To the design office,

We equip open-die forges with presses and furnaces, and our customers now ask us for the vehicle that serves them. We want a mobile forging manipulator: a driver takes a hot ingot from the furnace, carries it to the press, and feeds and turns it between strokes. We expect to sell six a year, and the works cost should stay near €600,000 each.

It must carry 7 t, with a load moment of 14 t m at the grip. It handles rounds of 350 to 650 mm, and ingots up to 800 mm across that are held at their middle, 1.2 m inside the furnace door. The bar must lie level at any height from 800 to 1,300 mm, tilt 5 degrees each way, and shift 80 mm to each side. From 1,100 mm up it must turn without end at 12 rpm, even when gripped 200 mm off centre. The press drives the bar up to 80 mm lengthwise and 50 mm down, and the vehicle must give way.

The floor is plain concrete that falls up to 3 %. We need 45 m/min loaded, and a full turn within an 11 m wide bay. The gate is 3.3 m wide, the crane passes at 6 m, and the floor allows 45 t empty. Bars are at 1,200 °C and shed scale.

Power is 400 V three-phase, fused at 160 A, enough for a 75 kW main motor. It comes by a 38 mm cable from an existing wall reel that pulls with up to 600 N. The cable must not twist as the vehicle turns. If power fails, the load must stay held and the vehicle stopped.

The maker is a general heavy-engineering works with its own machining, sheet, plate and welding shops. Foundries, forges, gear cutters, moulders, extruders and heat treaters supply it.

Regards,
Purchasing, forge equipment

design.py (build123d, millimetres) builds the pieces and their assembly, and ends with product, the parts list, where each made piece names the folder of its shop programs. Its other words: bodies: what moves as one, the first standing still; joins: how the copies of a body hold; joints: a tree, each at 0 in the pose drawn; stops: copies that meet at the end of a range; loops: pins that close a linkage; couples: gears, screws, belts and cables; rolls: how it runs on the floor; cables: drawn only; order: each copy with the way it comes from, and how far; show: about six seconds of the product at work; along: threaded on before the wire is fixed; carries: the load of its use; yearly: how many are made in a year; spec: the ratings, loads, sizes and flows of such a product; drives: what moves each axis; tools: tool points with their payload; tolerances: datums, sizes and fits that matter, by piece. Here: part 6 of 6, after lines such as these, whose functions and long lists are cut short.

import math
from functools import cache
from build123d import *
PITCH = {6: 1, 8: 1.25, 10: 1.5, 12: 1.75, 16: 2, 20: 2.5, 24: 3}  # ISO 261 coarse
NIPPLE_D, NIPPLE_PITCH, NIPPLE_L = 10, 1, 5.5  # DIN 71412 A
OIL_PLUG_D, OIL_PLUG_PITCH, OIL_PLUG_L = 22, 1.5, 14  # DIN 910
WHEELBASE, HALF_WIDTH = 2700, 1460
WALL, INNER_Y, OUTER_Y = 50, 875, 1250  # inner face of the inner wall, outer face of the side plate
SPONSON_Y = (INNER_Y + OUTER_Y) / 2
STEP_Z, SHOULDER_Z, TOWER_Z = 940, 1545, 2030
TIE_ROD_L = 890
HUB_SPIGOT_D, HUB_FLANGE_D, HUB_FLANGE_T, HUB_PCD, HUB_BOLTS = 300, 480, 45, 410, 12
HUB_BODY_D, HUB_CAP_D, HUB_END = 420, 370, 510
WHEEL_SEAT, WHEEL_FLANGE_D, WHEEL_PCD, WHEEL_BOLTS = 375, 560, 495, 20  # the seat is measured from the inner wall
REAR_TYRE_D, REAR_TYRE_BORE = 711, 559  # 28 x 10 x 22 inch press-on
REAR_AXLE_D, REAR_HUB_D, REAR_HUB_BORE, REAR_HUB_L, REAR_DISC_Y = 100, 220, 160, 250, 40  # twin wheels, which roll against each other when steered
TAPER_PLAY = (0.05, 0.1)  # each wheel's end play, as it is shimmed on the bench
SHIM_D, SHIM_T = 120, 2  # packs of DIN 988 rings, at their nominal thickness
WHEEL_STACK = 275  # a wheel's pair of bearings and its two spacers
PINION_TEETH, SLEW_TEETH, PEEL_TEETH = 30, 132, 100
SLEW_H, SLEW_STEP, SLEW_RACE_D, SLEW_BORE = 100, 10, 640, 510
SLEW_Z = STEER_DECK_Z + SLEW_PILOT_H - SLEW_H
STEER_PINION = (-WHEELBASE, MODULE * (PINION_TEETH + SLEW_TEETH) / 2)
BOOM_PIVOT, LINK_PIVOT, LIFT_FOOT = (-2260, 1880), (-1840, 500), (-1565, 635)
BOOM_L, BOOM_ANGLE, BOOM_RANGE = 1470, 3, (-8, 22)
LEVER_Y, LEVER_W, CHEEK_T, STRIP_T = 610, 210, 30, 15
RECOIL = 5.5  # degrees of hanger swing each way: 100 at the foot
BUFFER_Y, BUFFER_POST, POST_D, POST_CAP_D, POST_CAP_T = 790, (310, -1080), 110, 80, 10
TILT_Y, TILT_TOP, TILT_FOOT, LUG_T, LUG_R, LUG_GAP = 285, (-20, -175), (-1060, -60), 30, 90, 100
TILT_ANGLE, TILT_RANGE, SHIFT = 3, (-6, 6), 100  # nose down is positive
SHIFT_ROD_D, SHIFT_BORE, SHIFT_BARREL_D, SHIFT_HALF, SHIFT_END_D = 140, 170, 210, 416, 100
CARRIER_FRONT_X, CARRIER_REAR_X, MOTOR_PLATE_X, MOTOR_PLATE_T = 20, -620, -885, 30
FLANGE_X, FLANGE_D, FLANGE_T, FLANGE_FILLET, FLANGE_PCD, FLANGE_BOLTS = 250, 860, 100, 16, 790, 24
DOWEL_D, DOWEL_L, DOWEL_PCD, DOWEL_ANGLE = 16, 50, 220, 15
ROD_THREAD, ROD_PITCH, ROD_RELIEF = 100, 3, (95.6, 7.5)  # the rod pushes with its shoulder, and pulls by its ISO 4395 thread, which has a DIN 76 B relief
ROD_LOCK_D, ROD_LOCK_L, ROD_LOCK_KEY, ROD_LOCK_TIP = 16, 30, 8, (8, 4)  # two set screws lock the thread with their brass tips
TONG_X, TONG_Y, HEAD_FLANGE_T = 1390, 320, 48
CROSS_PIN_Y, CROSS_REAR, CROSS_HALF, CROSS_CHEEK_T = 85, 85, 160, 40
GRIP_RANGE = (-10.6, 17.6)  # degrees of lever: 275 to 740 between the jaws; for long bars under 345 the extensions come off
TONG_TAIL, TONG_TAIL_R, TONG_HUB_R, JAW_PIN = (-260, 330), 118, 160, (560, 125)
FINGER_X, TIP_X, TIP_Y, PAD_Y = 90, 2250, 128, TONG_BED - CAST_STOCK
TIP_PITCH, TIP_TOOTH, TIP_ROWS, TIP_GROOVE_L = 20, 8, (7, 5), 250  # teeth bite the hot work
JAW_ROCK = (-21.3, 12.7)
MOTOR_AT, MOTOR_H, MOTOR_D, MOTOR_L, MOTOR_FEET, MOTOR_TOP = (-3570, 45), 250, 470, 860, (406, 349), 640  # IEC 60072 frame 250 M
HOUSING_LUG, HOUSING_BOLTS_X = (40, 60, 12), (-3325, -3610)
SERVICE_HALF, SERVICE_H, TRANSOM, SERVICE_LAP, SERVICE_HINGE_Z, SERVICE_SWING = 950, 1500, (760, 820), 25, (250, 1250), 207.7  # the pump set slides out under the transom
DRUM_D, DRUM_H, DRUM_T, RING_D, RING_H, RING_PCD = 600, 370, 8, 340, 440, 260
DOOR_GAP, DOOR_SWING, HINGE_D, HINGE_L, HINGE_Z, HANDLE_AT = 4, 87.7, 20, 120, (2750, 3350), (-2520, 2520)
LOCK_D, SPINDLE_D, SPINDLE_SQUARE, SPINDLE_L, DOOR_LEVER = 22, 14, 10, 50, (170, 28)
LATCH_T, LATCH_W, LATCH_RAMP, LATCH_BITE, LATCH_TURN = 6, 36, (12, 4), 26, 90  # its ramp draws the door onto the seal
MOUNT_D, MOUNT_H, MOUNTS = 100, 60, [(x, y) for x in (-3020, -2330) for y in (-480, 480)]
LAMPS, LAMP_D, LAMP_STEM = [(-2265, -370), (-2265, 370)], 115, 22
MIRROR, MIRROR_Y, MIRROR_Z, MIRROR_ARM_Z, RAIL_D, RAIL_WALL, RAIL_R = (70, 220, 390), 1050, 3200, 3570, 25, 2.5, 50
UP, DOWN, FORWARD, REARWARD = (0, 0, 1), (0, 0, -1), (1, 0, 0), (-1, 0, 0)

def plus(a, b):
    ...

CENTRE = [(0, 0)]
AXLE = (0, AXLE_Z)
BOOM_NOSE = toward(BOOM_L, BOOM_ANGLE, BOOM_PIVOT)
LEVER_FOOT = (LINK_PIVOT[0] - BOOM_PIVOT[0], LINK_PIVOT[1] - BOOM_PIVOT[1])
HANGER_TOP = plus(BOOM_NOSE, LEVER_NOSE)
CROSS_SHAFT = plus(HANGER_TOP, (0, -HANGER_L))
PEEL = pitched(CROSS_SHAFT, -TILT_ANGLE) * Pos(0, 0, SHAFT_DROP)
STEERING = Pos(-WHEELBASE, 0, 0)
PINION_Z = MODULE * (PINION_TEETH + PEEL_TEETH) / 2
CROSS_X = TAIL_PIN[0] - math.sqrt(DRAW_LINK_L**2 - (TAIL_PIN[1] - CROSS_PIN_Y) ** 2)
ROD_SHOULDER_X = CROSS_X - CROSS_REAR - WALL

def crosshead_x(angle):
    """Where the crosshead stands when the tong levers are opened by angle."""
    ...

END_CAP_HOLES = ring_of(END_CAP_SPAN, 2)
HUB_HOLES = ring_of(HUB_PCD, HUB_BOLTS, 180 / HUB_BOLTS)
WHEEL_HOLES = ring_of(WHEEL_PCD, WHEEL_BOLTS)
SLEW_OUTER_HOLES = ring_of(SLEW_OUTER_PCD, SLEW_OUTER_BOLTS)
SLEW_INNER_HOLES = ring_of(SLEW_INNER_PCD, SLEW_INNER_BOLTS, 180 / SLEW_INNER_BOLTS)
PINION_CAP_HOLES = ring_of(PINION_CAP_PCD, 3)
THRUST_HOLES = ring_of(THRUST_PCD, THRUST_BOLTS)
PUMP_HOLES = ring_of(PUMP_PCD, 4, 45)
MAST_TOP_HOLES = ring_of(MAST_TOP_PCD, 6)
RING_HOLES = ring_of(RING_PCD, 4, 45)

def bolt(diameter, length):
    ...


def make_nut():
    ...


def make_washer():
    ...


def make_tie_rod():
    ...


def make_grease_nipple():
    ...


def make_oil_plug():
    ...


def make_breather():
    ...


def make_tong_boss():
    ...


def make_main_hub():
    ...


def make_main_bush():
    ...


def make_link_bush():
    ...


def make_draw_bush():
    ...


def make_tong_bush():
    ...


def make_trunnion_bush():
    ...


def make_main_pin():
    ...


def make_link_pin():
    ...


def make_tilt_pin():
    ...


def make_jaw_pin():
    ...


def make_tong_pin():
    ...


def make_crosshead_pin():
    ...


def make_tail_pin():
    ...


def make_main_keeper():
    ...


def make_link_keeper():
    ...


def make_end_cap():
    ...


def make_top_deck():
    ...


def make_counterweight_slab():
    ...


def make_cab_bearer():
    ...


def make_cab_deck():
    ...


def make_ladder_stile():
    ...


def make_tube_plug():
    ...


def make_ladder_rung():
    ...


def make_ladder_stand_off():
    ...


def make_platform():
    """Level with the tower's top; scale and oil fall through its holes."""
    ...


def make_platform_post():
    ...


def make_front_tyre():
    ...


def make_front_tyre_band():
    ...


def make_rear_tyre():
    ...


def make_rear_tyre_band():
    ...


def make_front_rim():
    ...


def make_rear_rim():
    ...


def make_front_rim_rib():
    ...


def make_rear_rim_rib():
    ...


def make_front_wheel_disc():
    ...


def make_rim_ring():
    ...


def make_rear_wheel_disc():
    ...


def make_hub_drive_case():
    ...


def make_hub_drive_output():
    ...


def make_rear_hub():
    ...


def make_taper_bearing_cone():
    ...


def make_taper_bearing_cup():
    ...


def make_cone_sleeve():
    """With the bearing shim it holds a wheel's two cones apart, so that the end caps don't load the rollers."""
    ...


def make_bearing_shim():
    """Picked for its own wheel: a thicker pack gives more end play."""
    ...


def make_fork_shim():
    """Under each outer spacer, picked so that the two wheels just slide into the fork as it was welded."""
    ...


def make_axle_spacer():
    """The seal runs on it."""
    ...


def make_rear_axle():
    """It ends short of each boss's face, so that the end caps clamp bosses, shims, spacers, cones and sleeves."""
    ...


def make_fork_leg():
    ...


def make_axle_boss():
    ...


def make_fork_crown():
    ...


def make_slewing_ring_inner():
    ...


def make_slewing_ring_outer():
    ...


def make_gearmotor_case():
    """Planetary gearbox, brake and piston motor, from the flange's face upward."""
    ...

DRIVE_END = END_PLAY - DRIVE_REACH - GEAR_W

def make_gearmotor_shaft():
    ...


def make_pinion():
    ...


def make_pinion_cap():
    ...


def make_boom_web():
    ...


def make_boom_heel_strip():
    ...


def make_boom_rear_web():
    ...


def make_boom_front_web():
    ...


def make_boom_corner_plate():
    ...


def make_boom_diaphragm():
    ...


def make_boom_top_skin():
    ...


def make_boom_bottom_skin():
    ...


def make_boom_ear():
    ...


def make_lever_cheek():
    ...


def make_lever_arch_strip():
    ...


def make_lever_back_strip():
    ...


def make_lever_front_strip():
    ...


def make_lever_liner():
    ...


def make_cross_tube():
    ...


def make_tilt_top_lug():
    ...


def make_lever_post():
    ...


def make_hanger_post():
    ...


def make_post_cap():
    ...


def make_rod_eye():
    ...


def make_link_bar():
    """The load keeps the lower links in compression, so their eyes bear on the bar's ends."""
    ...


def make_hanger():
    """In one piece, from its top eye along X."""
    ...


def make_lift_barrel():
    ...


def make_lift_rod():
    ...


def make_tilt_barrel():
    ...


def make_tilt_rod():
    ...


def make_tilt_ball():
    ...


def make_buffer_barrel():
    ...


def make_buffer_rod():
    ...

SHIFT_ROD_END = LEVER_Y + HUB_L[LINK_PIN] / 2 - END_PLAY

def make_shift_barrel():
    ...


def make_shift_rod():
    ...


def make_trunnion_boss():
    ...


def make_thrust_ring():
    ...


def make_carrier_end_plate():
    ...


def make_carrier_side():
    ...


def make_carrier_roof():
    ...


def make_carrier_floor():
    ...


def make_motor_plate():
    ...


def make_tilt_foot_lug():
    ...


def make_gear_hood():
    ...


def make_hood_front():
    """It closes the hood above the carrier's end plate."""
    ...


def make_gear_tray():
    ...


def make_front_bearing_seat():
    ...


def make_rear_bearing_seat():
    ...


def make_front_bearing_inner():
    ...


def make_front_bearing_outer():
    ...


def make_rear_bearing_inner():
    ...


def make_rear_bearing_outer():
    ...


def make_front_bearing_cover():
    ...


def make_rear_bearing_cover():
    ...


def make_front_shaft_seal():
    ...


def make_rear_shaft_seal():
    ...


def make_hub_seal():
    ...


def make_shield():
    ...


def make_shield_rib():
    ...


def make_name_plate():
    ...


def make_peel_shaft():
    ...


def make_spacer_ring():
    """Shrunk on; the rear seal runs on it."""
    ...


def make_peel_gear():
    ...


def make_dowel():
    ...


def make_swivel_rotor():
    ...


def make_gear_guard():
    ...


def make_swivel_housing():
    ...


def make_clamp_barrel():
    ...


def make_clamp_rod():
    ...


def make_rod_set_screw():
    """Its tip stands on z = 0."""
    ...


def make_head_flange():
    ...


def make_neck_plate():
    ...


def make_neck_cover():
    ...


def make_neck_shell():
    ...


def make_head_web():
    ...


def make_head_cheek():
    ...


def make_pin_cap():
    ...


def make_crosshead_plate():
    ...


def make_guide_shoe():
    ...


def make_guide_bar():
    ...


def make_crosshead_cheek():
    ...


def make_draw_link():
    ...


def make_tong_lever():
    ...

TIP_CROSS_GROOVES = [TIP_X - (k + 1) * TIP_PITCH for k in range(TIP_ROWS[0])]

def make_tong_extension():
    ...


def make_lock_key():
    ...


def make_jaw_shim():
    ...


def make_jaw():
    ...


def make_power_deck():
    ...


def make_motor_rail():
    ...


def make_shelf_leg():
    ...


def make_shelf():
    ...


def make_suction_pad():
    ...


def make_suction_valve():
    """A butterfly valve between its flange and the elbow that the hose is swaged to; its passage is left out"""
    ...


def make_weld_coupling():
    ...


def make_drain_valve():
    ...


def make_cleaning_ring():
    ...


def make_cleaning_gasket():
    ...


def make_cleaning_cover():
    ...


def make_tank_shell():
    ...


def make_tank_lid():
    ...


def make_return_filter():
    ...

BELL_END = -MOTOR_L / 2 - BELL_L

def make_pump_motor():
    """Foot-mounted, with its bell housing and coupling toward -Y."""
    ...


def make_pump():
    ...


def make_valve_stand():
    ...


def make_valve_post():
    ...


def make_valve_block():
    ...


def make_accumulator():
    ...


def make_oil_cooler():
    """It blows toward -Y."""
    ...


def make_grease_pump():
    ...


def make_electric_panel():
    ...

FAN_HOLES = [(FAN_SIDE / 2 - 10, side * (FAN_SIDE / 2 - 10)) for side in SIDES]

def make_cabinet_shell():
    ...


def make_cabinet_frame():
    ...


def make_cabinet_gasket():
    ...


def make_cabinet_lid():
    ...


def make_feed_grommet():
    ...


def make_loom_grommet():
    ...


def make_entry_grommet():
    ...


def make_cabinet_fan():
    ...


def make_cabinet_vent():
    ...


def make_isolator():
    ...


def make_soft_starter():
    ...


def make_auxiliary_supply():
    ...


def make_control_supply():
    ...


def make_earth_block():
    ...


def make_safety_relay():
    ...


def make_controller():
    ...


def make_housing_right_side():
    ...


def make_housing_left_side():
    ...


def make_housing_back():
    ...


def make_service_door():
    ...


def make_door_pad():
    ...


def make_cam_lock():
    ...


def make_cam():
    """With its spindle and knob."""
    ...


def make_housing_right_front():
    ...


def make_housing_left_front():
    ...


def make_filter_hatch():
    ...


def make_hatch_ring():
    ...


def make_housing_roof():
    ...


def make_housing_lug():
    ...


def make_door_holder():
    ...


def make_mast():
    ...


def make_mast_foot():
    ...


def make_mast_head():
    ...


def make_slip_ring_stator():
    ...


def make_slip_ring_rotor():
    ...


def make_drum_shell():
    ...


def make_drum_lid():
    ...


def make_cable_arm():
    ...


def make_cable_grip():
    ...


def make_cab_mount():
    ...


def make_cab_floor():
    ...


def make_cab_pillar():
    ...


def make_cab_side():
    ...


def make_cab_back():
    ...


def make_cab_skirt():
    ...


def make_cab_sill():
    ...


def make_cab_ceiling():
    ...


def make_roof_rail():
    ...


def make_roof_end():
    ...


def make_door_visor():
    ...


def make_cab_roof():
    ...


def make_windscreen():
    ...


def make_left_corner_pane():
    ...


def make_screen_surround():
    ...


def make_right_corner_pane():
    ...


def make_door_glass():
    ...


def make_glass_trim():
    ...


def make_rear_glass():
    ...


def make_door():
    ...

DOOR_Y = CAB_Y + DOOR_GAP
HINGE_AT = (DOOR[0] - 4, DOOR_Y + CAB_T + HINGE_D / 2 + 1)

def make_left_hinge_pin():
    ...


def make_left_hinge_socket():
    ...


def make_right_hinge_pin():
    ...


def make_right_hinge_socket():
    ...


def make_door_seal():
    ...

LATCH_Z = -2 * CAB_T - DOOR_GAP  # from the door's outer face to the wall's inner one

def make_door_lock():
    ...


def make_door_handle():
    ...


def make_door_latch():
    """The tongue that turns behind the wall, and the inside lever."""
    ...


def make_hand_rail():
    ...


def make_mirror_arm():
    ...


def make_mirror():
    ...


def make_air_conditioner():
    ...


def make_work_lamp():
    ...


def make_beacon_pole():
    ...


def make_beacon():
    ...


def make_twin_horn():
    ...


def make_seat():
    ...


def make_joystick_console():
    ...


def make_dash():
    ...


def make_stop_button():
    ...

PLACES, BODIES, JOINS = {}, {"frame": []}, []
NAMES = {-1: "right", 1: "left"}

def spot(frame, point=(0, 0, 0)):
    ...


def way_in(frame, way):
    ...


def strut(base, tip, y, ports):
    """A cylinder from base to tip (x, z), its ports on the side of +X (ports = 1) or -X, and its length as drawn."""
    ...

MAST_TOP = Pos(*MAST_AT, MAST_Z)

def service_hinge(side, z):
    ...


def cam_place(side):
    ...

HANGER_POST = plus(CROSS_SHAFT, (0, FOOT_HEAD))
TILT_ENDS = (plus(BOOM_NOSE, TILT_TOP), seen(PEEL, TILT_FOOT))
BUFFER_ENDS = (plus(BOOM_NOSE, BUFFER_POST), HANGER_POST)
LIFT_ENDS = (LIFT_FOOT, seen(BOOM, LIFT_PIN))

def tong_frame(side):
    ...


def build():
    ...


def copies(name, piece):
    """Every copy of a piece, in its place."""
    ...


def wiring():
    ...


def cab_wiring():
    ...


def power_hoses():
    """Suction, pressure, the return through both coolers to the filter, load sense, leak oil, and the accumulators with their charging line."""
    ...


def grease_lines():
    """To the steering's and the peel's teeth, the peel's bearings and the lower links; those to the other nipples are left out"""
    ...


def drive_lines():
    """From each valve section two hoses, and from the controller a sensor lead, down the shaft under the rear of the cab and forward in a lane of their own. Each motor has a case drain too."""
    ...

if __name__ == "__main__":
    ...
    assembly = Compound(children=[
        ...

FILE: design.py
        *copies("Top deck", make_top_deck()),  # Top deck
        *copies("Cab bearer", make_cab_bearer()),  # Cab bearer
        *copies("Cab deck", make_cab_deck()),  # Cab deck
        *copies("Ladder stand off", make_ladder_stand_off()),  # Ladder stand off
        *copies("Ladder stile", make_ladder_stile()),  # Ladder stile
        *copies("Ladder rung", make_ladder_rung()),  # Ladder rung
        *copies("Platform post", make_platform_post()),  # Platform post
        *copies("Platform", make_platform()),  # Platform
        *copies("Tube plug", make_tube_plug()),  # Tube plug
        *copies("Loom grommet", make_loom_grommet()),  # Loom grommet
        *copies("Cab mount", make_cab_mount()),  # Cab mount
        *copies("Hub drive case", make_hub_drive_case()),  # Hub drive case
        *copies("Hub drive output", make_hub_drive_output()),  # Hub drive output
        *copies("Front rim", make_front_rim()),  # Front rim
        *copies("Front rim rib", make_front_rim_rib()),  # Front rim rib
        *copies("Front wheel disc", make_front_wheel_disc()),  # Front wheel disc
        *copies("Rim ring", make_rim_ring()),  # Rim ring
        *copies("Front tyre band", make_front_tyre_band()),  # Front tyre band
        *copies("Front tyre", make_front_tyre()),  # Front tyre
        *copies("Fork crown", make_fork_crown()),  # Fork crown
        *copies("Fork leg", make_fork_leg()),  # Fork leg
        *copies("Axle boss", make_axle_boss()),  # Axle boss
        *copies("Slewing ring outer", make_slewing_ring_outer()),  # Slewing ring outer
        *copies("Slewing ring inner", make_slewing_ring_inner()),  # Slewing ring inner
        *copies("Rear hub", make_rear_hub()),  # Rear hub
        *copies("Rear wheel disc", make_rear_wheel_disc()),  # Rear wheel disc
        *copies("Rear rim", make_rear_rim()),  # Rear rim
        *copies("Rear rim rib", make_rear_rim_rib()),  # Rear rim rib
        *copies("Rear tyre band", make_rear_tyre_band()),  # Rear tyre band
        *copies("Rear tyre", make_rear_tyre()),  # Rear tyre
        *copies("Taper bearing cup", make_taper_bearing_cup()),  # Taper bearing cup
        *copies("Taper bearing cone", make_taper_bearing_cone()),  # Taper bearing cone
        *copies("Hub seal", make_hub_seal()),  # Hub seal
        *copies("Axle spacer", make_axle_spacer()),  # Axle spacer
        *copies("Cone sleeve", make_cone_sleeve()),  # Cone sleeve
        *copies("Bearing shim", make_bearing_shim()),  # Bearing shim
        *copies("Fork shim", make_fork_shim()),  # Fork shim
        *copies("Rear axle", make_rear_axle()),  # Rear axle
        *copies("End cap", make_end_cap()),  # End cap
        *copies("Grease nipple", make_grease_nipple()),  # Grease nipple
        *copies("Gearmotor case", make_gearmotor_case()),  # Gearmotor case
        *copies("Gearmotor shaft", make_gearmotor_shaft()),  # Gearmotor shaft
        *copies("Pinion", make_pinion()),  # Pinion
        *copies("Pinion cap", make_pinion_cap()),  # Pinion cap
        *copies("Counterweight slab", make_counterweight_slab()),  # Counterweight slab
        *copies("Power deck", make_power_deck()),  # Power deck
        *copies("Shelf leg", make_shelf_leg()),  # Shelf leg
        *copies("Motor rail", make_motor_rail()),  # Motor rail
        *copies("Housing lug", make_housing_lug()),  # Housing lug
        *copies("Shelf", make_shelf()),  # Shelf
        *copies("Tank shell", make_tank_shell()),  # Tank shell
        *copies("Suction pad", make_suction_pad()),  # Suction pad
        *copies("Cleaning ring", make_cleaning_ring()),  # Cleaning ring
        *copies("Weld coupling", make_weld_coupling()),  # Weld coupling
        *copies("Tank lid", make_tank_lid()),  # Tank lid
        *copies("Valve post", make_valve_post()),  # Valve post
        *copies("Valve stand", make_valve_stand()),  # Valve stand
        *copies("Electric panel", make_electric_panel()),  # Electric panel
        *copies("Cabinet shell", make_cabinet_shell()),  # Cabinet shell
        *copies("Cabinet frame", make_cabinet_frame()),  # Cabinet frame
        *copies("Feed grommet", make_feed_grommet()),  # Feed grommet
        *copies("Entry grommet", make_entry_grommet()),  # Entry grommet
        *copies("Cabinet fan", make_cabinet_fan()),  # Cabinet fan
        *copies("Cabinet vent", make_cabinet_vent()),  # Cabinet vent
        *copies("Pump motor", make_pump_motor()),  # Pump motor
        *copies("Pump", make_pump()),  # Pump
        *copies("Drain valve", make_drain_valve()),  # Drain valve
        *copies("Suction valve", make_suction_valve()),  # Suction valve
        *copies("Cleaning gasket", make_cleaning_gasket()),  # Cleaning gasket
        *copies("Cleaning cover", make_cleaning_cover()),  # Cleaning cover
        *copies("Oil cooler", make_oil_cooler()),  # Oil cooler
        *copies("Return filter", make_return_filter()),  # Return filter
        *copies("Valve block", make_valve_block()),  # Valve block
        *copies("Accumulator", make_accumulator()),  # Accumulator
        *copies("Isolator", make_isolator()),  # Isolator
        *copies("Soft starter", make_soft_starter()),  # Soft starter
        *copies("Auxiliary supply", make_auxiliary_supply()),  # Auxiliary supply
        *copies("Earth block", make_earth_block()),  # Earth block
        *copies("Safety relay", make_safety_relay()),  # Safety relay
        *copies("Control supply", make_control_supply()),  # Control supply
        *copies("Controller", make_controller()),  # Controller
        *copies("Cabinet gasket", make_cabinet_gasket()),  # Cabinet gasket
        *copies("Cabinet lid", make_cabinet_lid()),  # Cabinet lid
        *copies("Tie rod", make_tie_rod()),  # Tie rod
        *copies("Washer", make_washer()),  # Washer
        *copies("Nut", make_nut()),  # Nut
        *copies("Mast foot", make_mast_foot()),  # Mast foot
        *copies("Mast", make_mast()),  # Mast
        *copies("Mast head", make_mast_head()),  # Mast head
        *copies("Grease pump", make_grease_pump()),  # Grease pump
        *copies("Link bar", make_link_bar()),  # Link bar
        *copies("Rod eye", make_rod_eye()),  # Rod eye
        *copies("Link bush", make_link_bush()),  # Link bush
        *copies("Link pin", make_link_pin()),  # Link pin
        *copies("Link keeper", make_link_keeper()),  # Link keeper
        *copies("Lift barrel", make_lift_barrel()),  # Lift barrel
        *copies("Lift rod", make_lift_rod()),  # Lift rod
        *copies("Boom bottom skin", make_boom_bottom_skin()),  # Boom bottom skin
        *copies("Boom rear web", make_boom_rear_web()),  # Boom rear web
        *copies("Boom diaphragm", make_boom_diaphragm()),  # Boom diaphragm
        *copies("Boom front web", make_boom_front_web()),  # Boom front web
        *copies("Boom corner plate", make_boom_corner_plate()),  # Boom corner plate
        *copies("Boom web", make_boom_web()),  # Boom web
        *copies("Main hub", make_main_hub()),  # Main hub
        *copies("Boom heel strip", make_boom_heel_strip()),  # Boom heel strip
        *copies("Boom ear", make_boom_ear()),  # Boom ear
        *copies("Boom top skin", make_boom_top_skin()),  # Boom top skin
        *copies("Main bush", make_main_bush()),  # Main bush
        *copies("Main pin", make_main_pin()),  # Main pin
        *copies("Main keeper", make_main_keeper()),  # Main keeper
        *copies("Carrier floor", make_carrier_floor()),  # Carrier floor
        *copies("Carrier end plate", make_carrier_end_plate()),  # Carrier end plate
        *copies("Front bearing seat", make_front_bearing_seat()),  # Front bearing seat
        *copies("Rear bearing seat", make_rear_bearing_seat()),  # Rear bearing seat
        *copies("Carrier roof", make_carrier_roof()),  # Carrier roof
        *copies("Carrier side", make_carrier_side()),  # Carrier side
        *copies("Motor plate", make_motor_plate()),  # Motor plate
        *copies("Gear tray", make_gear_tray()),  # Gear tray
        *copies("Tilt foot lug", make_tilt_foot_lug()),  # Tilt foot lug
        *copies("Trunnion boss", make_trunnion_boss()),  # Trunnion boss
        *copies("Shield rib", make_shield_rib()),  # Shield rib
        *copies("Shield", make_shield()),  # Shield
        *copies("Name plate", make_name_plate()),  # Name plate
        *copies("Trunnion bush", make_trunnion_bush()),  # Trunnion bush
        *copies("Breather", make_breather()),  # Breather
        *copies("Oil plug", make_oil_plug()),  # Oil plug
        *copies("Front bearing cover", make_front_bearing_cover()),  # Front bearing cover
        *copies("Front shaft seal", make_front_shaft_seal()),  # Front shaft seal
        *copies("Rear bearing cover", make_rear_bearing_cover()),  # Rear bearing cover
        *copies("Rear shaft seal", make_rear_shaft_seal()),  # Rear shaft seal
        *copies("Peel shaft", make_peel_shaft()),  # Peel shaft
        *copies("Front bearing inner", make_front_bearing_inner()),  # Front bearing inner
        *copies("Front bearing outer", make_front_bearing_outer()),  # Front bearing outer
        *copies("Rear bearing inner", make_rear_bearing_inner()),  # Rear bearing inner
        *copies("Rear bearing outer", make_rear_bearing_outer()),  # Rear bearing outer
        *copies("Spacer ring", make_spacer_ring()),  # Spacer ring
        *copies("Peel gear", make_peel_gear()),  # Peel gear
        *copies("Dowel", make_dowel()),  # Dowel
        *copies("Swivel rotor", make_swivel_rotor()),  # Swivel rotor
        *copies("Swivel housing", make_swivel_housing()),  # Swivel housing
        *copies("Gear guard", make_gear_guard()),  # Gear guard
        *copies("Gear hood", make_gear_hood()),  # Gear hood
        *copies("Hood front", make_hood_front()),  # Hood front
        *copies("Clamp barrel", make_clamp_barrel()),  # Clamp barrel
        *copies("Clamp rod", make_clamp_rod()),  # Clamp rod
        *copies("Shift barrel", make_shift_barrel()),  # Shift barrel

        *copies("Shift rod", make_shift_rod()),  # Shift rod
        *copies("Thrust ring", make_thrust_ring()),  # Thrust ring
        *copies("Hanger", make_hanger()),  # Hanger
        *copies("Hanger post", make_hanger_post()),  # Hanger post
        *copies("Cross tube", make_cross_tube()),  # Cross tube
        *copies("Tilt top lug", make_tilt_top_lug()),  # Tilt top lug
        *copies("Lever cheek", make_lever_cheek()),  # Lever cheek
        *copies("Lever liner", make_lever_liner()),  # Lever liner
        *copies("Lever back strip", make_lever_back_strip()),  # Lever back strip
        *copies("Lever arch strip", make_lever_arch_strip()),  # Lever arch strip
        *copies("Lever front strip", make_lever_front_strip()),  # Lever front strip
        *copies("Lever post", make_lever_post()),  # Lever post
        *copies("Tilt barrel", make_tilt_barrel()),  # Tilt barrel
        *copies("Tilt rod", make_tilt_rod()),  # Tilt rod
        *copies("Tilt ball", make_tilt_ball()),  # Tilt ball
        *copies("Tilt pin", make_tilt_pin()),  # Tilt pin
        *copies("Buffer barrel", make_buffer_barrel()),  # Buffer barrel
        *copies("Buffer rod", make_buffer_rod()),  # Buffer rod
        *copies("Post cap", make_post_cap()),  # Post cap
        *copies("Head flange", make_head_flange()),  # Head flange
        *copies("Neck plate", make_neck_plate()),  # Neck plate
        *copies("Head web", make_head_web()),  # Head web
        *copies("Guide bar", make_guide_bar()),  # Guide bar
        *copies("Neck cover", make_neck_cover()),  # Neck cover
        *copies("Head cheek", make_head_cheek()),  # Head cheek
        *copies("Neck shell", make_neck_shell()),  # Neck shell
        *copies("Tong boss", make_tong_boss()),  # Tong boss
        *copies("Crosshead plate", make_crosshead_plate()),  # Crosshead plate
        *copies("Crosshead cheek", make_crosshead_cheek()),  # Crosshead cheek
        *copies("Guide shoe", make_guide_shoe()),  # Guide shoe
        *copies("Draw link", make_draw_link()),  # Draw link
        *copies("Draw bush", make_draw_bush()),  # Draw bush
        *copies("Crosshead pin", make_crosshead_pin()),  # Crosshead pin
        *copies("Rod set screw", make_rod_set_screw()),  # Rod set screw
        *copies("Tong lever", make_tong_lever()),  # Tong lever
        *copies("Tong bush", make_tong_bush()),  # Tong bush
        *copies("Jaw", make_jaw()),  # Jaw
        *copies("Jaw shim", make_jaw_shim()),  # Jaw shim
        *copies("Jaw pin", make_jaw_pin()),  # Jaw pin
        *copies("Tong pin", make_tong_pin()),  # Tong pin
        *copies("Pin cap", make_pin_cap()),  # Pin cap
        *copies("Tail pin", make_tail_pin()),  # Tail pin
        *copies("Tong extension", make_tong_extension()),  # Tong extension
        *copies("Lock key", make_lock_key()),  # Lock key
        *copies("Housing roof", make_housing_roof()),  # Housing roof
        *copies("Hatch ring", make_hatch_ring()),  # Hatch ring
        *copies("Housing right side", make_housing_right_side()),  # Housing right side
        *copies("Housing left side", make_housing_left_side()),  # Housing left side
        *copies("Housing back", make_housing_back()),  # Housing back
        *copies("Housing right front", make_housing_right_front()),  # Housing right front
        *copies("Door holder", make_door_holder()),  # Door holder
        *copies("Left hinge pin", make_left_hinge_pin()),  # Left hinge pin
        *copies("Door pad", make_door_pad()),  # Door pad
        *copies("Housing left front", make_housing_left_front()),  # Housing left front
        *copies("Right hinge pin", make_right_hinge_pin()),  # Right hinge pin
        *copies("Filter hatch", make_filter_hatch()),  # Filter hatch
        *copies("Service door", make_service_door()),  # Service door
        *copies("Left hinge socket", make_left_hinge_socket()),  # Left hinge socket
        *copies("Cam lock", make_cam_lock()),  # Cam lock
        *copies("Cam", make_cam()),  # Cam
        *copies("Right hinge socket", make_right_hinge_socket()),  # Right hinge socket
        *copies("Slip ring stator", make_slip_ring_stator()),  # Slip ring stator
        *copies("Slip ring rotor", make_slip_ring_rotor()),  # Slip ring rotor
        *copies("Drum lid", make_drum_lid()),  # Drum lid
        *copies("Drum shell", make_drum_shell()),  # Drum shell
        *copies("Cable arm", make_cable_arm()),  # Cable arm
        *copies("Cable grip", make_cable_grip()),  # Cable grip
        *copies("Cab floor", make_cab_floor()),  # Cab floor
        *copies("Cab pillar", make_cab_pillar()),  # Cab pillar
        *copies("Cab side", make_cab_side()),  # Cab side
        *copies("Cab back", make_cab_back()),  # Cab back
        *copies("Cab skirt", make_cab_skirt()),  # Cab skirt
        *copies("Cab sill", make_cab_sill()),  # Cab sill
        *copies("Cab ceiling", make_cab_ceiling()),  # Cab ceiling
        *copies("Roof rail", make_roof_rail()),  # Roof rail
        *copies("Roof end", make_roof_end()),  # Roof end
        *copies("Cab roof", make_cab_roof()),  # Cab roof
        *copies("Beacon pole", make_beacon_pole()),  # Beacon pole
        *copies("Door visor", make_door_visor()),  # Door visor
        *copies("Hand rail", make_hand_rail()),  # Hand rail
        *copies("Mirror arm", make_mirror_arm()),  # Mirror arm
        *copies("Door seal", make_door_seal()),  # Door seal
        *copies("Dash", make_dash()),  # Dash
        *copies("Seat", make_seat()),  # Seat
        *copies("Joystick console", make_joystick_console()),  # Joystick console
        *copies("Stop button", make_stop_button()),  # Stop button
        *copies("Windscreen", make_windscreen()),  # Windscreen
        *copies("Left corner pane", make_left_corner_pane()),  # Left corner pane
        *copies("Right corner pane", make_right_corner_pane()),  # Right corner pane
        *copies("Screen surround", make_screen_surround()),  # Screen surround
        *copies("Rear glass", make_rear_glass()),  # Rear glass
        *copies("Air conditioner", make_air_conditioner()),  # Air conditioner
        *copies("Work lamp", make_work_lamp()),  # Work lamp
        *copies("Twin horn", make_twin_horn()),  # Twin horn
        *copies("Beacon", make_beacon()),  # Beacon
        *copies("Door", make_door()),  # Door
        *copies("Door lock", make_door_lock()),  # Door lock
        *copies("Door handle", make_door_handle()),  # Door handle
        *copies("Door latch", make_door_latch()),  # Door latch
        *copies("Door glass", make_door_glass()),  # Door glass
        *copies("Glass trim", make_glass_trim()),  # Glass trim
        *copies("Mirror", make_mirror()),  # Mirror
        *copies("Bolt M6x10", bolt(6, 10)),  # Bolt M6x10
        *copies("Bolt M6x16", bolt(6, 16)),  # Bolt M6x16
        *copies("Bolt M8x16", bolt(8, 16)),  # Bolt M8x16
        *copies("Bolt M10x16", bolt(10, 16)),  # Bolt M10x16
        *copies("Bolt M10x20", bolt(10, 20)),  # Bolt M10x20
        *copies("Bolt M10x25", bolt(10, 25)),  # Bolt M10x25
        *copies("Bolt M10x30", bolt(10, 30)),  # Bolt M10x30
        *copies("Bolt M12x30", bolt(12, 30)),  # Bolt M12x30
        *copies("Bolt M12x35", bolt(12, 35)),  # Bolt M12x35
        *copies("Bolt M12x40", bolt(12, 40)),  # Bolt M12x40
        *copies("Bolt M12x45", bolt(12, 45)),  # Bolt M12x45
        *copies("Bolt M16x30", bolt(16, 30)),  # Bolt M16x30
        *copies("Bolt M16x40", bolt(16, 40)),  # Bolt M16x40
        *copies("Bolt M16x50", bolt(16, 50)),  # Bolt M16x50
        *copies("Bolt M16x60", bolt(16, 60)),  # Bolt M16x60
        *copies("Bolt M20x45", bolt(20, 45)),  # Bolt M20x45
        *copies("Bolt M20x55", bolt(20, 55)),  # Bolt M20x55
        *copies("Bolt M20x90", bolt(20, 90)),  # Bolt M20x90
        *copies("Bolt M20x120", bolt(20, 120)),  # Bolt M20x120
        *copies("Bolt M20x150", bolt(20, 150)),  # Bolt M20x150
        *copies("Bolt M24x70", bolt(24, 70)),  # Bolt M24x70
        *copies("Bolt M24x90", bolt(24, 90)),  # Bolt M24x90
    ])


S355, ALLOY, BRONZE, SHEET = "structural steel S355", "alloy steel 42CrMo4", "phosphor bronze", "mild steel S235"
BLUE, CREAM, BLACK, YELLOW, GREY, BARE, WORN = "#1a449c paint", "#e8e3cf paint", "#1c1c1c paint", "#e0c020 paint", "#55595c paint", "blackened steel", "#605d59 steel"


def made(material, finish, names):
    return {name: {"folder": name.lower().replace(" ", "_"), "material": material, "finish": finish} for name in names.split(", ")}


def bought(name, finish, kg, material="steel", threads=None):
    return {"bought": name, "finish": finish, "material": material, "grams": round(kg * 1000), **({"threads": threads} if threads else {})}


def thread(diameter, centres, z0, z1, male=False, pitch=None):
    return [{"male": male, "d": diameter, "pitch": pitch or PITCH[diameter], "from": [x, y, z0], "to": [x, y, z1]} for x, y in centres]


def hinge(name, on, moves, where, axis, **more):
    return {"name": name, "type": "hinge", "on": on, "moves": moves, "at": where, "axis": list(axis), **more}


def slide(name, on, moves, where, axis, **more):
    return {**hinge(name, on, moves, where, axis, **more), "type": "slide"}


def xyz(place, y=0):
    return [place[0], y, place[1]]


def around(limits, drawn):
    return [limit - drawn for limit in limits]


FRONT_TYRE = "solid press-on tyre 36 x 10 x 30 inch on a steel band, 10 t at walking pace"
REAR_TYRE = "polyurethane press-on tyre 28 x 10 x 22 inch on a steel band, 13 t at walking pace"
HUB_DRIVE = "planetary wheel hub gearbox 48:1 with 90 cm3 piston motor, spring-applied disc brake and speed pickup, 20 kN m"
GEARMOTOR = "planetary gearbox 30:1 with 80 cm3 piston motor, spring-applied disc brake, absolute encoder and splined shaft, 11 kN m"
SHIM_PACK = f"pack of shim rings DIN 988 {REAR_AXLE_D} x {SHIM_D}, in steps of 0.05"
SLEWING_RING = "sealed four-point slewing ring 804 x 510 x 100 with two pilots, 132 induction-hardened teeth module 6, 90 wide"
LIFT_RAM = "hydraulic cylinder 180/100 x 345, bushed eyes for 80 mm pins, load-holding valve, 24 V spring valve DN25 and stroke transducer, 250 bar"
TILT_RAM = "hydraulic cylinder 115/63 x 270, GEH 80 spherical eyes, load-holding valves with shock reliefs and stroke transducer, 250 bar"
SPRING_BUFFER = "double-acting preloaded gas-over-oil buffer, 90 mm each way, 40 kN, eyes for 50 mm pins"
SHIFT_RAM = "double-rod hydraulic cylinder 170/140 x 200 with long bronze guides, check valves and stroke transducer, 250 bar"
CLAMP_RAM = "flanged hydraulic cylinder 200/140 x 300 with M100x3 rod end and spanner flats, plug-in port tail, pilot check valve and FKM seals, 320 bar"
SWIVEL = "two-way hydraulic swivel DN25, 320 bar, with plug-in socket and absolute encoder"
SLIP_RING = "slip ring column 400 V 200 A, 3 phases, earth and 4 signal rings, on ball bearings"
DOOR_LOCK = "clamp-in quarter-turn door handle with detent, end stops, lock and interlock switch"
CAM_LOCK = "clamp-in quarter-turn cam lock with knob, key, detent and end stops"
PAYLOAD_KG, LOAD_ARM = 7000, 2000  # 14 t m at the jaws
PAYLOAD_N, TIP_GRIP_X = round(PAYLOAD_KG * 9.81), TIP_CROSS_GROOVES[TIP_ROWS[0] // 2]
RAISE, ACROSS = (0, -1, 0), (0, 1, 0)
PEEL_AXIS, PIN_AXIS = way_in(PEEL, FORWARD), way_in(PEEL, UP)
GRIP_STROKE = [crosshead_x(angle) - CROSS_X for angle in GRIP_RANGE[::-1]]

JOINTS = [
    hinge("steering", "frame", "fork", spot(STEERING, (0, 0, SLEW_Z + SLEW_H / 2)), UP, range=[-90, 90]),
    hinge("steering pinion", "frame", "steering pinion", [*STEER_PINION, STEP_Z], UP),
    hinge("lift", "frame", "boom", xyz(BOOM_PIVOT), RAISE, range=around(BOOM_RANGE, BOOM_ANGLE)),
    hinge("levers", "boom", "levers", xyz(BOOM_NOSE), RAISE),
    hinge("recoil", "levers", "hangers", xyz(HANGER_TOP), RAISE, range=[-RECOIL, RECOIL], holds_by=["Buffer barrel-1", "Buffer rod-1"]),
    slide("side shift", "hangers", "shift barrel", xyz(CROSS_SHAFT), ACROSS, range=[-SHIFT, SHIFT]),
    hinge("tilt", "shift barrel", "carrier", xyz(CROSS_SHAFT), ACROSS, range=around(TILT_RANGE, TILT_ANGLE)),
    hinge("peel", "carrier", "peel", spot(PEEL), PEEL_AXIS),
    hinge("peel pinion", "carrier", "peel pinion", spot(PEEL, (MOTOR_PLATE_X, 0, PINION_Z)), PEEL_AXIS),
    slide("grip", "peel", "crosshead", spot(PEEL, (FLANGE_X, 0, 0)), PEEL_AXIS, range=GRIP_STROKE),
    hinge("cable swivel", "frame", "drum", spot(MAST_TOP, (0, 0, RING_H / 2)), UP, holds_by="load"),
]
LOOPS, STOPS, LOADS = [], [], []
for side, name in NAMES.items():
    copy_number = 1 + (side > 0)
    lift, tilt, buffer = (strut(*ends, side * y, 1)[0] for ends, y in ((LIFT_ENDS, SPONSON_Y), (TILT_ENDS, TILT_Y), (BUFFER_ENDS, BUFFER_Y)))
    tong = PEEL * tong_frame(side)
    JOINTS += [
        hinge(f"{name} wheel", "frame", f"{name} wheel", xyz(AXLE, side * (INNER_Y + WALL + HUB_END / 2)), ACROSS),
        hinge(f"{name} rear wheel", "fork", f"{name} rear wheel", spot(STEERING, (0, side * WHEEL_STACK / 2, REAR_TYRE_D / 2)), ACROSS),
        hinge(f"{name} link", "frame", f"{name} link", xyz(LINK_PIVOT, side * LEVER_Y), RAISE),
        hinge(f"{name} lift barrel", "frame", f"{name} lift barrel", spot(lift), RAISE),
        slide(f"{name} lift rod", f"{name} lift barrel", f"{name} lift rod", spot(lift), way_in(lift, UP)),
        {**hinge(f"{name} tilt barrel", "levers", f"{name} tilt barrel", spot(tilt), way_in(tilt, UP)), "type": "ball"},
        slide(f"{name} tilt rod", f"{name} tilt barrel", f"{name} tilt rod", spot(tilt), way_in(tilt, UP)),
        hinge(f"{name} buffer barrel", "levers", f"{name} buffer barrel", spot(buffer), RAISE),
        slide(f"{name} buffer rod", f"{name} buffer barrel", f"{name} buffer rod", spot(buffer), way_in(buffer, UP)),
        hinge(f"{name} draw link", "crosshead", f"{name} draw link", spot(PEEL, (CROSS_X, side * CROSS_PIN_Y, 0)), PIN_AXIS),
        hinge(f"{name} tong", "peel", f"{name} tong", spot(tong), way_in(tong, UP)),
        hinge(f"{name} jaw", f"{name} tong", f"{name} jaw", spot(tong, (*JAW_PIN, 0)), way_in(tong, UP), range=list(JAW_ROCK), holds_by="load"),
        hinge(f"{name} door", "frame", f"{name} door", [HINGE_AT[0], side * HINGE_AT[1], HINGE_Z[0]], (0, 0, side), range=[0, DOOR_SWING], holds_by="hand", lifts_off=True, after={f"{name} latch": LATCH_TURN}),
        hinge(f"{name} latch", f"{name} door", f"{name} latch", xyz(HANDLE_AT, side * DOOR_Y), RAISE, range=[0, LATCH_TURN], holds_by=[f"Door lock-{copy_number}", f"Door handle-{copy_number}"]),
        hinge(f"{name} service door", "frame", f"{name} service door", spot(service_hinge(side, SERVICE_HINGE_Z[0])), (0, 0, -side), range=[0, SERVICE_SWING], holds_by="hand", lifts_off=True, after={f"{name} cam": LATCH_TURN}),
        hinge(f"{name} cam", f"{name} service door", f"{name} cam", spot(cam_place(side)), (side, 0, 0), range=[0, LATCH_TURN], holds_by=[f"Cam lock-{copy_number}", f"Cam-{copy_number}"]),
    ]
    LOOPS += [
        {"between": [f"{name} link", "levers"], "at": xyz(plus(BOOM_NOSE, LEVER_FOOT), side * LEVER_Y), "axis": list(RAISE)},
        {"between": [f"{name} lift rod", "boom"], "at": xyz(LIFT_ENDS[1], side * SPONSON_Y), "axis": list(RAISE)},
        {"between": [f"{name} tilt rod", "carrier"], "at": xyz(TILT_ENDS[1], side * TILT_Y), "axis": list(RAISE), "type": "ball"},
        {"between": [f"{name} buffer rod", "hangers"], "at": xyz(HANGER_POST, side * BUFFER_Y), "axis": list(RAISE)},
        {"between": [f"{name} draw link", f"{name} tong"], "at": spot(tong, (*TONG_TAIL, 0)), "axis": PIN_AXIS},
    ]
    LOADS += [{"on": f"Tong extension-{copy_number}", "newtons": PAYLOAD_N // 2, "way": list(DOWN), "at": spot(tong, (TIP_GRIP_X, TIP_Y, 0))},
              {"on": f"Jaw-{copy_number}", "newtons": PAYLOAD_N // 2, "way": list(DOWN), "at": spot(PEEL, (TONG_X + JAW_PIN[0] + LOAD_ARM, 0, 0))}]
    STOPS += [{"joint": f"{name} door", "at": 0, "between": [f"Door-{copy_number}", f"Door seal-{copy_number}"]},
              {"joint": f"{name} jaw", "at": JAW_ROCK[0], "between": [f"Jaw-{copy_number}", f"Tong lever-{copy_number}"]},
              {"joint": f"{name} jaw", "at": JAW_ROCK[1], "between": [f"Jaw-{copy_number}", f"Tong extension-{copy_number}"]},
              {"joint": f"{name} door", "at": DOOR_SWING, "between": [f"Door-{copy_number}", f"Door holder-{copy_number}"]},
              {"joint": f"{name} service door", "at": 0, "between": [f"Service door-{copy_number}", f"Door pad-{copy_number}"]},
              {"joint": f"{name} service door", "at": SERVICE_SWING, "between": [f"Service door-{copy_number}", f"{NAMES[-side].title()} hinge pin-1"]}]

ORDER = build()

product = {
    "name": "Mobile forging manipulator",
    "yearly": 6,
    "pieces": {
        **made(S355, BLUE, "Side plate, Inner wall, Sponson floor, Sponson top, Wheel guard, Post gusset, Short gusset, Main bulkhead, Rear bulkhead, Steering deck, Slew bed, Top deck, Tail floor, Lift bracket, Link bracket, Cab bearer, Cab deck"),
        **made(S355, BLUE, "Main boss, Main keeper boss, Link boss, Link keeper boss, Main hub, Main keeper, Link keeper, Rod eye, Link bar, Hanger, Lever post, Hanger post"),
        **made(S355, BLUE, "Boom web, Boom heel strip, Boom rear web, Boom front web, Boom corner plate, Boom diaphragm, Boom top skin, Boom bottom skin, Boom ear"),
        **made(S355, BLUE, "Lever cheek, Lever arch strip, Lever back strip, Lever front strip, Lever liner, Cross tube, Tilt top lug, Fork crown, Fork leg, Axle boss"),
        **made(S355, BLUE, "Carrier end plate, Carrier side, Carrier roof, Carrier floor, Motor plate, Tilt foot lug, Trunnion boss, Front bearing seat, Rear bearing seat, Front bearing cover, Rear bearing cover"),
        **made(S355, BLUE, "Head flange, Neck plate, Neck cover, Neck shell, Head web, Head cheek, Tong boss, Guide bar"),
        **made(S355, GREY, "Front rim, Front rim rib, Rear rim rib, Front wheel disc, Rim ring, Rear rim, Rear wheel disc, Rear hub, Mast foot"),
        **made(ALLOY, BLUE, "Peel shaft"),
        **made(S355, BARE, "End cap, Post cap, Pinion cap, Pin cap, Thrust ring, Axle spacer, Crosshead plate, Crosshead cheek, Lock key, Jaw shim"),
        **made(ALLOY, WORN, "Tong lever, Tong extension, Jaw"),
        **made(ALLOY, BARE, "Main pin, Link pin, Tilt pin, Jaw pin, Tong pin, Crosshead pin, Tail pin, Draw link, Spacer ring"),
        **made("case-hardening steel 16MnCr5", BARE, "Pinion, Peel gear"),
        **made("hardened shaft steel", "steel", "Rear axle"),
        **made(BRONZE, "bronze", "Main bush, Link bush, Tong bush, Trunnion bush, Guide shoe"),
        **made(SHEET, BLUE, "Counterweight slab, Gear hood, Hood front, Gear tray, Gear guard, Platform, Platform post"),
        **made(SHEET, GREY, "Shield, Shield rib, Mast, Cable arm, Valve stand, Valve post, Electric panel, Cabinet shell, Cabinet frame"),
        **made(SHEET, BLACK, "Power deck, Motor rail, Shelf, Shelf leg, Tank shell, Tank lid, Suction pad, Cleaning ring, Cleaning cover"),
        **made(SHEET, BLACK, "Housing right side, Housing left side, Housing back, Housing right front, Housing left front, Housing roof, Housing lug, Service door, Filter hatch, Hatch ring, Cabinet lid, Beacon pole, Mirror arm"),
        **made(SHEET, YELLOW, "Drum shell, Drum lid, Mast head"),
        **made(SHEET, CREAM, "Cab floor, Cab pillar, Cab side, Cab back, Cab skirt, Cab sill, Cab ceiling, Roof rail, Roof end, Cab roof, Door visor, Door, Hand rail, Ladder stile, Ladder rung, Ladder stand off"),
        **made("stainless steel 304", "stainless steel", "Name plate"),
        **made(S355, BARE, "Cone sleeve"),
        **{name: {"bought": f"ISO4017 {name[5:]}"} for name in PLACES if name.startswith("Bolt ")},
        "Nut": {"bought": "ISO4032 M24"},
        "Washer": {"bought": "ISO7089 M24"},
        "Tie rod": {"bought": f"ROD M24x{TIE_ROD_L}"},
        "Dowel": bought(f"hardened dowel pin ISO 8734 {DOWEL_D} x {DOWEL_L}", "steel", 0.08),
        "Oil plug": bought("screw plug M22x1.5 with collar and seal, after DIN 910", "zinc steel", 0.07, threads=thread(OIL_PLUG_D, CENTRE, 0, -OIL_PLUG_L, True, OIL_PLUG_PITCH)),
        "Breather": bought("breather plug M22x1.5 with sintered filter", "brass", 0.09, "brass", thread(OIL_PLUG_D, CENTRE, 0, -OIL_PLUG_L, True, OIL_PLUG_PITCH)),
        "Rod set screw": bought(f"set screw with brass tip M{ROD_LOCK_D} x {ROD_LOCK_L}, socket {ROD_LOCK_KEY}", BARE, 0.04, threads=thread(ROD_LOCK_D, CENTRE, ROD_LOCK_TIP[1], ROD_LOCK_L, True)),
        "Draw bush": bought("flanged self-lubricating bush 100 x 120, graphite-plugged CuZn25Al5, 100 MPa, 300 C", "bronze", 1.5, "brass"),
        "Grease nipple": bought("cone-head lubricator M10x1 after DIN 71412", "zinc steel", 0.007, threads=thread(NIPPLE_D, CENTRE, 0, -NIPPLE_L, True, NIPPLE_PITCH)),
        "Front tyre": bought(FRONT_TYRE, "#4a423c rubber", 52, "rubber"),
        "Front tyre band": bought(FRONT_TYRE, "#3a3e3c paint", 48),
        "Rear tyre": bought(REAR_TYRE, "#4a423c rubber", 40, "rubber"),
        "Rear tyre band": bought(REAR_TYRE, "#3a3e3c paint", 35),
        "Tube plug": bought("ribbed polyethylene plug for tube 35 x 4", "black plastic", 0.006, "HDPE"),
        "Hub drive case": bought(HUB_DRIVE, GREY, 215, threads=thread(24, HUB_HOLES, 0, HUB_FLANGE_T)),
        "Hub drive output": bought(HUB_DRIVE, "#3a3e3c paint", 190, threads=thread(24, WHEEL_HOLES, WHEEL_SEAT, WHEEL_SEAT - HUB_FLANGE_T)),
        "Taper bearing cone": bought("single-row tapered bearing 30220, 100 x 180 x 37", "steel", 2.5),
        "Taper bearing cup": bought("single-row tapered bearing 30220, 100 x 180 x 37", "steel", 1.2),
        "Bearing shim": bought(f"{SHIM_PACK}, picked for {TAPER_PLAY[0]} to {TAPER_PLAY[1]} of end play in each wheel", "steel", 0.054),
        "Fork shim": bought(f"{SHIM_PACK}, picked to fill the fork as welded", "steel", 0.054),
        "Slewing ring inner": bought(SLEWING_RING, "steel", 82, threads=thread(20, SLEW_INNER_HOLES, SLEW_H, SLEW_H - 50)),
        "Slewing ring outer": bought(SLEWING_RING, "steel", 120, threads=thread(20, SLEW_OUTER_HOLES, 0, 50)),
        "Gearmotor case": bought(GEARMOTOR, GREY, 115),
        "Gearmotor shaft": bought(GEARMOTOR, "steel", 17, threads=thread(10, [(x, -y) for x, y in PINION_CAP_HOLES], DRIVE_END, DRIVE_END + 22)),
        "Lift barrel": bought(LIFT_RAM, BLUE, 175),
        "Lift rod": bought(LIFT_RAM, "chrome", 88),
        "Tilt barrel": bought(TILT_RAM, BLUE, 44),
        "Tilt rod": bought(TILT_RAM, "chrome", 25),
        "Tilt ball": bought(TILT_RAM, "steel", 2.6),
        "Buffer barrel": bought(SPRING_BUFFER, GREY, 27),
        "Buffer rod": bought(SPRING_BUFFER, "chrome", 13),
        "Shift barrel": bought(SHIFT_RAM, BLUE, 108, threads=[*thread(12, THRUST_HOLES, SHIFT_HALF, SHIFT_HALF - 30), *thread(12, THRUST_HOLES, -SHIFT_HALF, 30 - SHIFT_HALF)]),
        "Shift rod": bought(SHIFT_RAM, "chrome", 152, threads=[*thread(16, END_CAP_HOLES, SHIFT_ROD_END, SHIFT_ROD_END - 40), *thread(16, END_CAP_HOLES, -SHIFT_ROD_END, 40 - SHIFT_ROD_END)]),
        "Clamp barrel": bought(CLAMP_RAM, BLACK, 127),
        "Clamp rod": bought(CLAMP_RAM, "chrome", 82, threads=thread(ROD_THREAD, CENTRE, ROD_SHOULDER_X + ROD_RELIEF[1], ROD_SHOULDER_X + WALL, True, ROD_PITCH)),
        "Front bearing inner": bought("spherical roller bearing 23972 W33, 360 x 480 x 90", "steel", 29),
        "Front bearing outer": bought("spherical roller bearing 23972 W33, 360 x 480 x 90", "steel", 17),
        "Rear bearing inner": bought("spherical roller bearing 23960 W33, 300 x 420 x 90", "steel", 25),
        "Rear bearing outer": bought("spherical roller bearing 23960 W33, 300 x 420 x 90", "steel", 14),
        "Front shaft seal": bought("radial shaft seal DIN 3760 AS 400 x 440 x 20, FKM", "black rubber", 0.6, "rubber FKM"),
        "Rear shaft seal": bought("radial shaft seal DIN 3760 AS 340 x 380 x 20, FKM", "black rubber", 0.5, "rubber FKM"),
        "Hub seal": bought("radial shaft seal DIN 3760 AS 130 x 180 x 15, NBR", "black rubber", 0.2, "rubber NBR"),
        "Swivel rotor": bought(SWIVEL, "steel", 12),
        "Swivel housing": bought(SWIVEL, GREY, 13),
        "Pump motor": bought("IEC induction motor 250M B35, 75 kW, 1480 rpm, 400 V 132 A, with bell housing and coupling", GREY, 500, "cast iron", [{**t, "from": [x, BELL_END, MOTOR_H + z], "to": [x, BELL_END + 35, MOTOR_H + z]} for x, z in PUMP_HOLES for t in thread(16, CENTRE, 0, 0)]),
        "Pump": bought("load-sensing axial piston pump 140 cm3, 320 bar, with 75 kW power limiter", BLACK, 90, "cast iron"),
        "Suction valve": bought("suction shut-off valve DN64 with ISO 6162-1 flange, O-ring and hose elbow, lockable", GREY, 5, "aluminium"),
        "Drain valve": bought("ball valve M22x1.5 with seal, 20 mm hose tail and cap", "brass", 0.3, "brass", thread(OIL_PLUG_D, CENTRE, 0, -OIL_PLUG_L, True, OIL_PLUG_PITCH)),
        "Weld coupling": bought("weld coupling ISO 8434-1, 15 L, with the hose's union nut", BLACK, 0.08),
        "Cleaning gasket": bought("flat gasket 350 x 280 x 3 for a DIN 24339 cleaning cover, NBR", "black rubber", 0.13, "rubber NBR"),
        "Valve block": bought("flow-sharing proportional valve block with steering priority, 9 sections, 24 V, with pilot supply, reliefs and pressure transducers", "#6b6650 paint", 115, "cast iron"),
        "Accumulator": bought("bladder accumulator 10 l, 330 bar, with safety block and foot", "#8c1c1c paint", 38),
        "Return filter": bought("tank-top return filter 10 micron with breather, level, temperature and clogging switches", GREY, 9, "aluminium"),
        "Oil cooler": bought("air-blast oil cooler 0.4 kW/K, 200 l/min, core 290 x 660, with bypass, shroud, thermostat and two 24 V 150 W fans", BLACK, 36, "aluminium"),
        "Grease pump": bought("automatic grease pump 24 V 60 W, 4 l, with timer and progressive distributor", GREY, 9, "aluminium"),
        "Isolator": bought("moulded-case isolator and circuit breaker 400 V 160 A with undervoltage release and door handle", "grey plastic", 2.2, "plastic"),
        "Soft starter": bought("soft starter 400 V 75 kW 143 A with line contactor and overload relay", "dark grey plastic", 8, "plastic"),
        "Auxiliary supply": bought("three-phase power supply 400 V to 24 V 80 A, with four fused outputs", "aluminium", 3.6, "aluminium"),
        "Control supply": bought("three-phase power supply 400 V to 24 V 30 A, with three fused outputs", "aluminium", 1.5, "aluminium"),
        "Safety relay": bought("two-channel safety relay 24 V with monitored reset and 16 A outputs", "yellow plastic", 0.4, "plastic"),
        "Controller": bought("PLC 24 V with CAN, input modules and valve amplifiers", "dark grey plastic", 2, "plastic"),
        "Slip ring stator": bought(SLIP_RING, YELLOW, 28, threads=thread(12, MAST_TOP_HOLES, 0, 25)),
        "Slip ring rotor": bought(SLIP_RING, YELLOW, 24, "aluminium", thread(10, RING_HOLES, RING_H, RING_H - 25)),
        "Cable grip": bought("clamp-on cable grip and coupler for trailing cable 4 x 50 mm2, 400 V 200 A", "black plastic", 1.2, "plastic"),
        "Cab mount": bought("rubber buffer mount 100 x 60 M16, two tapped holes", "black rubber", 1, "rubber", [*thread(16, CENTRE, MOUNT_H, MOUNT_H - 24), *thread(16, CENTRE, 0, 24)]),
        "Windscreen": bought("laminated blast-resistant glass 14 mm, flat", "clear", 27, "glass"),
        "Left corner pane": bought("laminated blast-resistant glass 14 mm, curved, left", "clear", 11, "glass"),
        "Right corner pane": bought("laminated blast-resistant glass 14 mm, curved, right", "clear", 11, "glass"),
        "Door glass": bought("toughened glass 6 mm, 640 x 930", "clear", 9, "glass"),
        "Rear glass": bought("toughened glass 6 mm, 980 x 740", "clear", 11, "glass"),
        **{f"{name.title()} hinge {part}": bought(f"weld-on lift-off hinge 20 x 120, {name} hand", CREAM, 0.2) for name in NAMES.values() for part in ("pin", "socket")},
        "Door lock": bought(DOOR_LOCK, "black plastic", 0.15, "zinc"),
        "Door handle": bought(DOOR_LOCK, "black plastic", 0.35, "zinc", thread(6, CENTRE, LATCH_Z - SPINDLE_L, LATCH_Z - SPINDLE_L + 16)),
        "Door latch": bought("ramped latch tongue with inside lever, for a 10 mm square spindle", "zinc steel", 0.5),
        "Door seal": bought("self-adhesive hollow EPDM sponge bulb seal 15 x 6, 4.3 m, 50 N a metre", "black rubber", 0.05, "foam"),
        "Door holder": bought("magnetic door holder with rubber buffer, M10 stud, 150 N", "black plastic", 0.2, threads=thread(10, CENTRE, 0, -HOUSING_LUG[2], True)),
        "Door pad": bought("self-adhesive hollow EPDM sponge bulb seal 15 x 6, 0.88 m, 50 N a metre", "black rubber", 0.01, "foam"),
        "Cam lock": bought(CAM_LOCK, "black plastic", 0.04, "zinc"),
        "Cam": bought(CAM_LOCK, "black plastic", 0.07, "zinc"),
        "Screen surround": bought("self-adhesive EPDM glazing trim 30 x 6, 4.8 m", "black rubber", 0.9, "rubber EPDM"),
        "Glass trim": bought("self-adhesive EPDM glazing trim 23 x 3, 2.9 m", "black rubber", 0.25, "rubber EPDM"),
        "Cabinet gasket": bought("self-adhesive EPDM foam seal 28 x 3, 2.2 m", "black rubber", 0.03, "foam"),
        "Feed grommet": bought("push-in cable grommet for a 50 hole", "black rubber", 0.01, "rubber EPDM"),
        "Loom grommet": bought("push-in cable grommet for a 70 hole", "black rubber", 0.02, "rubber EPDM"),
        "Entry grommet": bought("push-in cable entry grommet 316 x 36, with sealing lips", "black rubber", 0.06, "rubber EPDM"),
        "Cabinet fan": bought("filter fan 24 V 5 W for a 92 hole", "grey plastic", 0.3, "plastic", thread(6, FAN_HOLES, 0, 15)),
        "Cabinet vent": bought("outlet vent for a 92 hole", "grey plastic", 0.1, "plastic", thread(6, FAN_HOLES, 0, 15)),
        "Earth block": bought("earth terminal block, 4 x 50 mm2, bonded by its screws", "brass", 0.5, "brass"),
        "Mirror": bought("clamp-on rear-view mirror 220 x 390", "black plastic", 1.6, "aluminium", [{**t, "from": [0, RAIL_D, 0], "to": [0, RAIL_D / 2, 0]} for t in thread(8, CENTRE, 0, 0)]),
        "Air conditioner": bought("roof air conditioner 24 V 600 W with duct and ceiling diffuser", CREAM, 45, "plastic"),
        "Work lamp": bought("round LED work lamp 24 V 30 W", "white plastic", 0.7, "aluminium", thread(10, CENTRE, 0, -LAMP_STEM, True)),
        "Beacon": bought("clamp-on amber beacon 24 V 10 W", "#e8823c plastic", 0.7, "plastic"),
        "Twin horn": bought("clamp-on twin horn 24 V 40 W", "black plastic", 1, "plastic"),
        "Seat": bought("air-sprung operator's seat with seat switch", "dark grey plastic", 42, "plastic"),
        "Joystick console": bought("armrest console with three-axis CAN joystick, 24 V", "dark grey plastic", 9, "plastic"),
        "Dash": bought("dash console with display, key switch, start and reset buttons, fuses and demister, 24 V", "#8a9488 plastic", 20, "plastic"),
        "Stop button": bought("emergency stop station on a post, twist release, 2 NC", "red plastic", 2, "plastic"),
    },
    "bodies": BODIES,
    "joins": JOINS,
    "joints": JOINTS,
    "loops": LOOPS,
    "stops": STOPS,
    "couples": [
        {"follows": "steering pinion", "drive": "steering", "ratio": -SLEW_TEETH / PINION_TEETH, "between": ["Pinion-1", "Slewing ring outer-1"]},
        {"follows": "peel pinion", "drive": "peel", "ratio": -PEEL_TEETH / PINION_TEETH, "between": ["Pinion-2", "Peel gear-1"]},
    ],
    "rolls": {"along": list(FORWARD), "wheels": [["right wheel", "Front tyre-1"], ["left wheel", "Front tyre-3"], ["right rear wheel", "Rear tyre-1"], ["left rear wheel", "Rear tyre-2"]]},

    # Lift, tilt, side shift and steering are rated at 200 bar with a peak of 250; wheels, peel and clamp at 250 and 320.
    # Lift and tilt each have two cylinders in parallel, and are rated for both; only the right one is named
    # A cylinder's brake is its load-holding or check valve
    "drives": [
        {"joint": "right wheel", "by": ["Hub drive case-1", "Hub drive output-1"], "rated": 14500, "peak": 18500, "speed": 105, "brake": True},
        {"joint": "left wheel", "by": ["Hub drive case-2", "Hub drive output-2"], "rated": 14500, "peak": 18500, "speed": 105, "brake": True},
        {"joint": "steering", "by": ["Gearmotor case-1", "Gearmotor shaft-1"], "rated": 22000, "peak": 29000, "speed": 25, "brake": True},
        {"joint": "lift", "by": ["Lift barrel-1", "Lift rod-1"], "rated": 590000, "peak": 740000, "speed": 4.7, "brake": True},
        {"joint": "side shift", "by": ["Shift rod-1", "Shift barrel-1"], "rated": 145000, "peak": 180000, "speed": 50, "brake": True},
        {"joint": "tilt", "by": ["Tilt barrel-1", "Tilt rod-1"], "rated": 425000, "peak": 530000, "speed": 3, "brake": True},
        {"joint": "peel", "by": ["Gearmotor case-2", "Gearmotor shaft-2"], "rated": 28000, "peak": 35000, "speed": 90, "brake": True},
        {"joint": "grip", "by": ["Clamp barrel-1", "Clamp rod-1"], "rated": 785000, "peak": 1000000, "speed": 75, "brake": True},
    ],
    # The work lies midway between the tips of the two extensions. The levers open alike, so that this point stays on the peel's axis and moves with the head.
    "tools": [{"on": "Head web-1", "at": spot(PEEL, (TONG_X + TIP_GRIP_X, 0, 0)), "payload_kg": PAYLOAD_KG}],
    # 400 V, 3 phases and earth, 160 A: trailing cable, grip, slip rings, mast, isolator; from there the soft starter with the 75 kW motor (132 A), and both 24 V supplies.
    # The cable's earth core ends on the earth block, which bonds the panel, the frame that it is welded to, and the motor.
    # 24 V control, 30 A: controller and dash (4 A), cabinet fan, and through the safety relay the controller's valve outputs (11 x 1.2 A): 18 A, in 2.5 mm2.
    # 24 V auxiliary, 80 A: the cab (10 mm2), whose dash switches air conditioner, lamps, beacon and horn (30 A); each cooler (2.5 mm2, 12.5 A); the grease pump (2.5 A): 58 A.
    # The pump gives 200 l/min at 200 bar. Steering is served first (44 l/min, with 151 for full travel); the other sections share the rest in proportion.
    # All return oil passes both coolers, which give off 24 kW at 30 K over the air; the losses are about 19.
    # Each drive has a valve section, a pair of hoses to each cylinder or motor, and a lead from its encoder, pickup or stroke transducer to the controller. Each motor has a case drain.
    # For forging, the controller opens each lift cylinder's spring valve, by its own lead, onto a 25 bore hose to the accumulators; the ninth section charges them to the load's pressure first.
    # Brakes are spring-applied; a shuttle valve in each gearbox releases them from its hoses. Joysticks, start and reset, the seat switch and the door switches reach the controller through the dash, by CAN.
    # The controller starts the soft starter and resets the safety relay, whose state it reads. The stop button's two channels go to that relay, which drops the starter's line contactor
    # and the supply of all valves: the brakes and spring valves close, and the check valves hold lift and grip.
    "cables": [*wiring(), *cab_wiring(), *power_hoses(), *grease_lines(), *drive_lines()],
    "order": ORDER,
    "show": [
        {"move": {"grip": -60, "roll": 600}, "seconds": 1.2},
        {"move": {"grip": 40}, "seconds": 0.8},
        {"move": {"lift": 17, "tilt": -3}, "seconds": 1.2},
        {"move": {"peel": 180, "side shift": 80}, "seconds": 1.5},
        {"move": {"lift": 0, "tilt": 0, "side shift": 0, "roll": 0}, "seconds": 1.2},
        {"move": {"steering": 60, "grip": 0}, "seconds": 0.8},
    ],
    "carries": [{"on": ["Tong extension-1", "Tong extension-2"], "newtons": PAYLOAD_N}],
    # The hardened gear is bolted to its shaft on the bench. Drill and reamer go through its dowel holes and on into the shaft, and the pair is match-marked.
    "tolerances": {"together": [["Peel gear", "Peel shaft"]]},
    "spec": {"grams": 40_000_000, "size": [None, 2 * HALF_WIDTH, None], "volts": 400, "watts": 75000, "loads": LOADS},
}
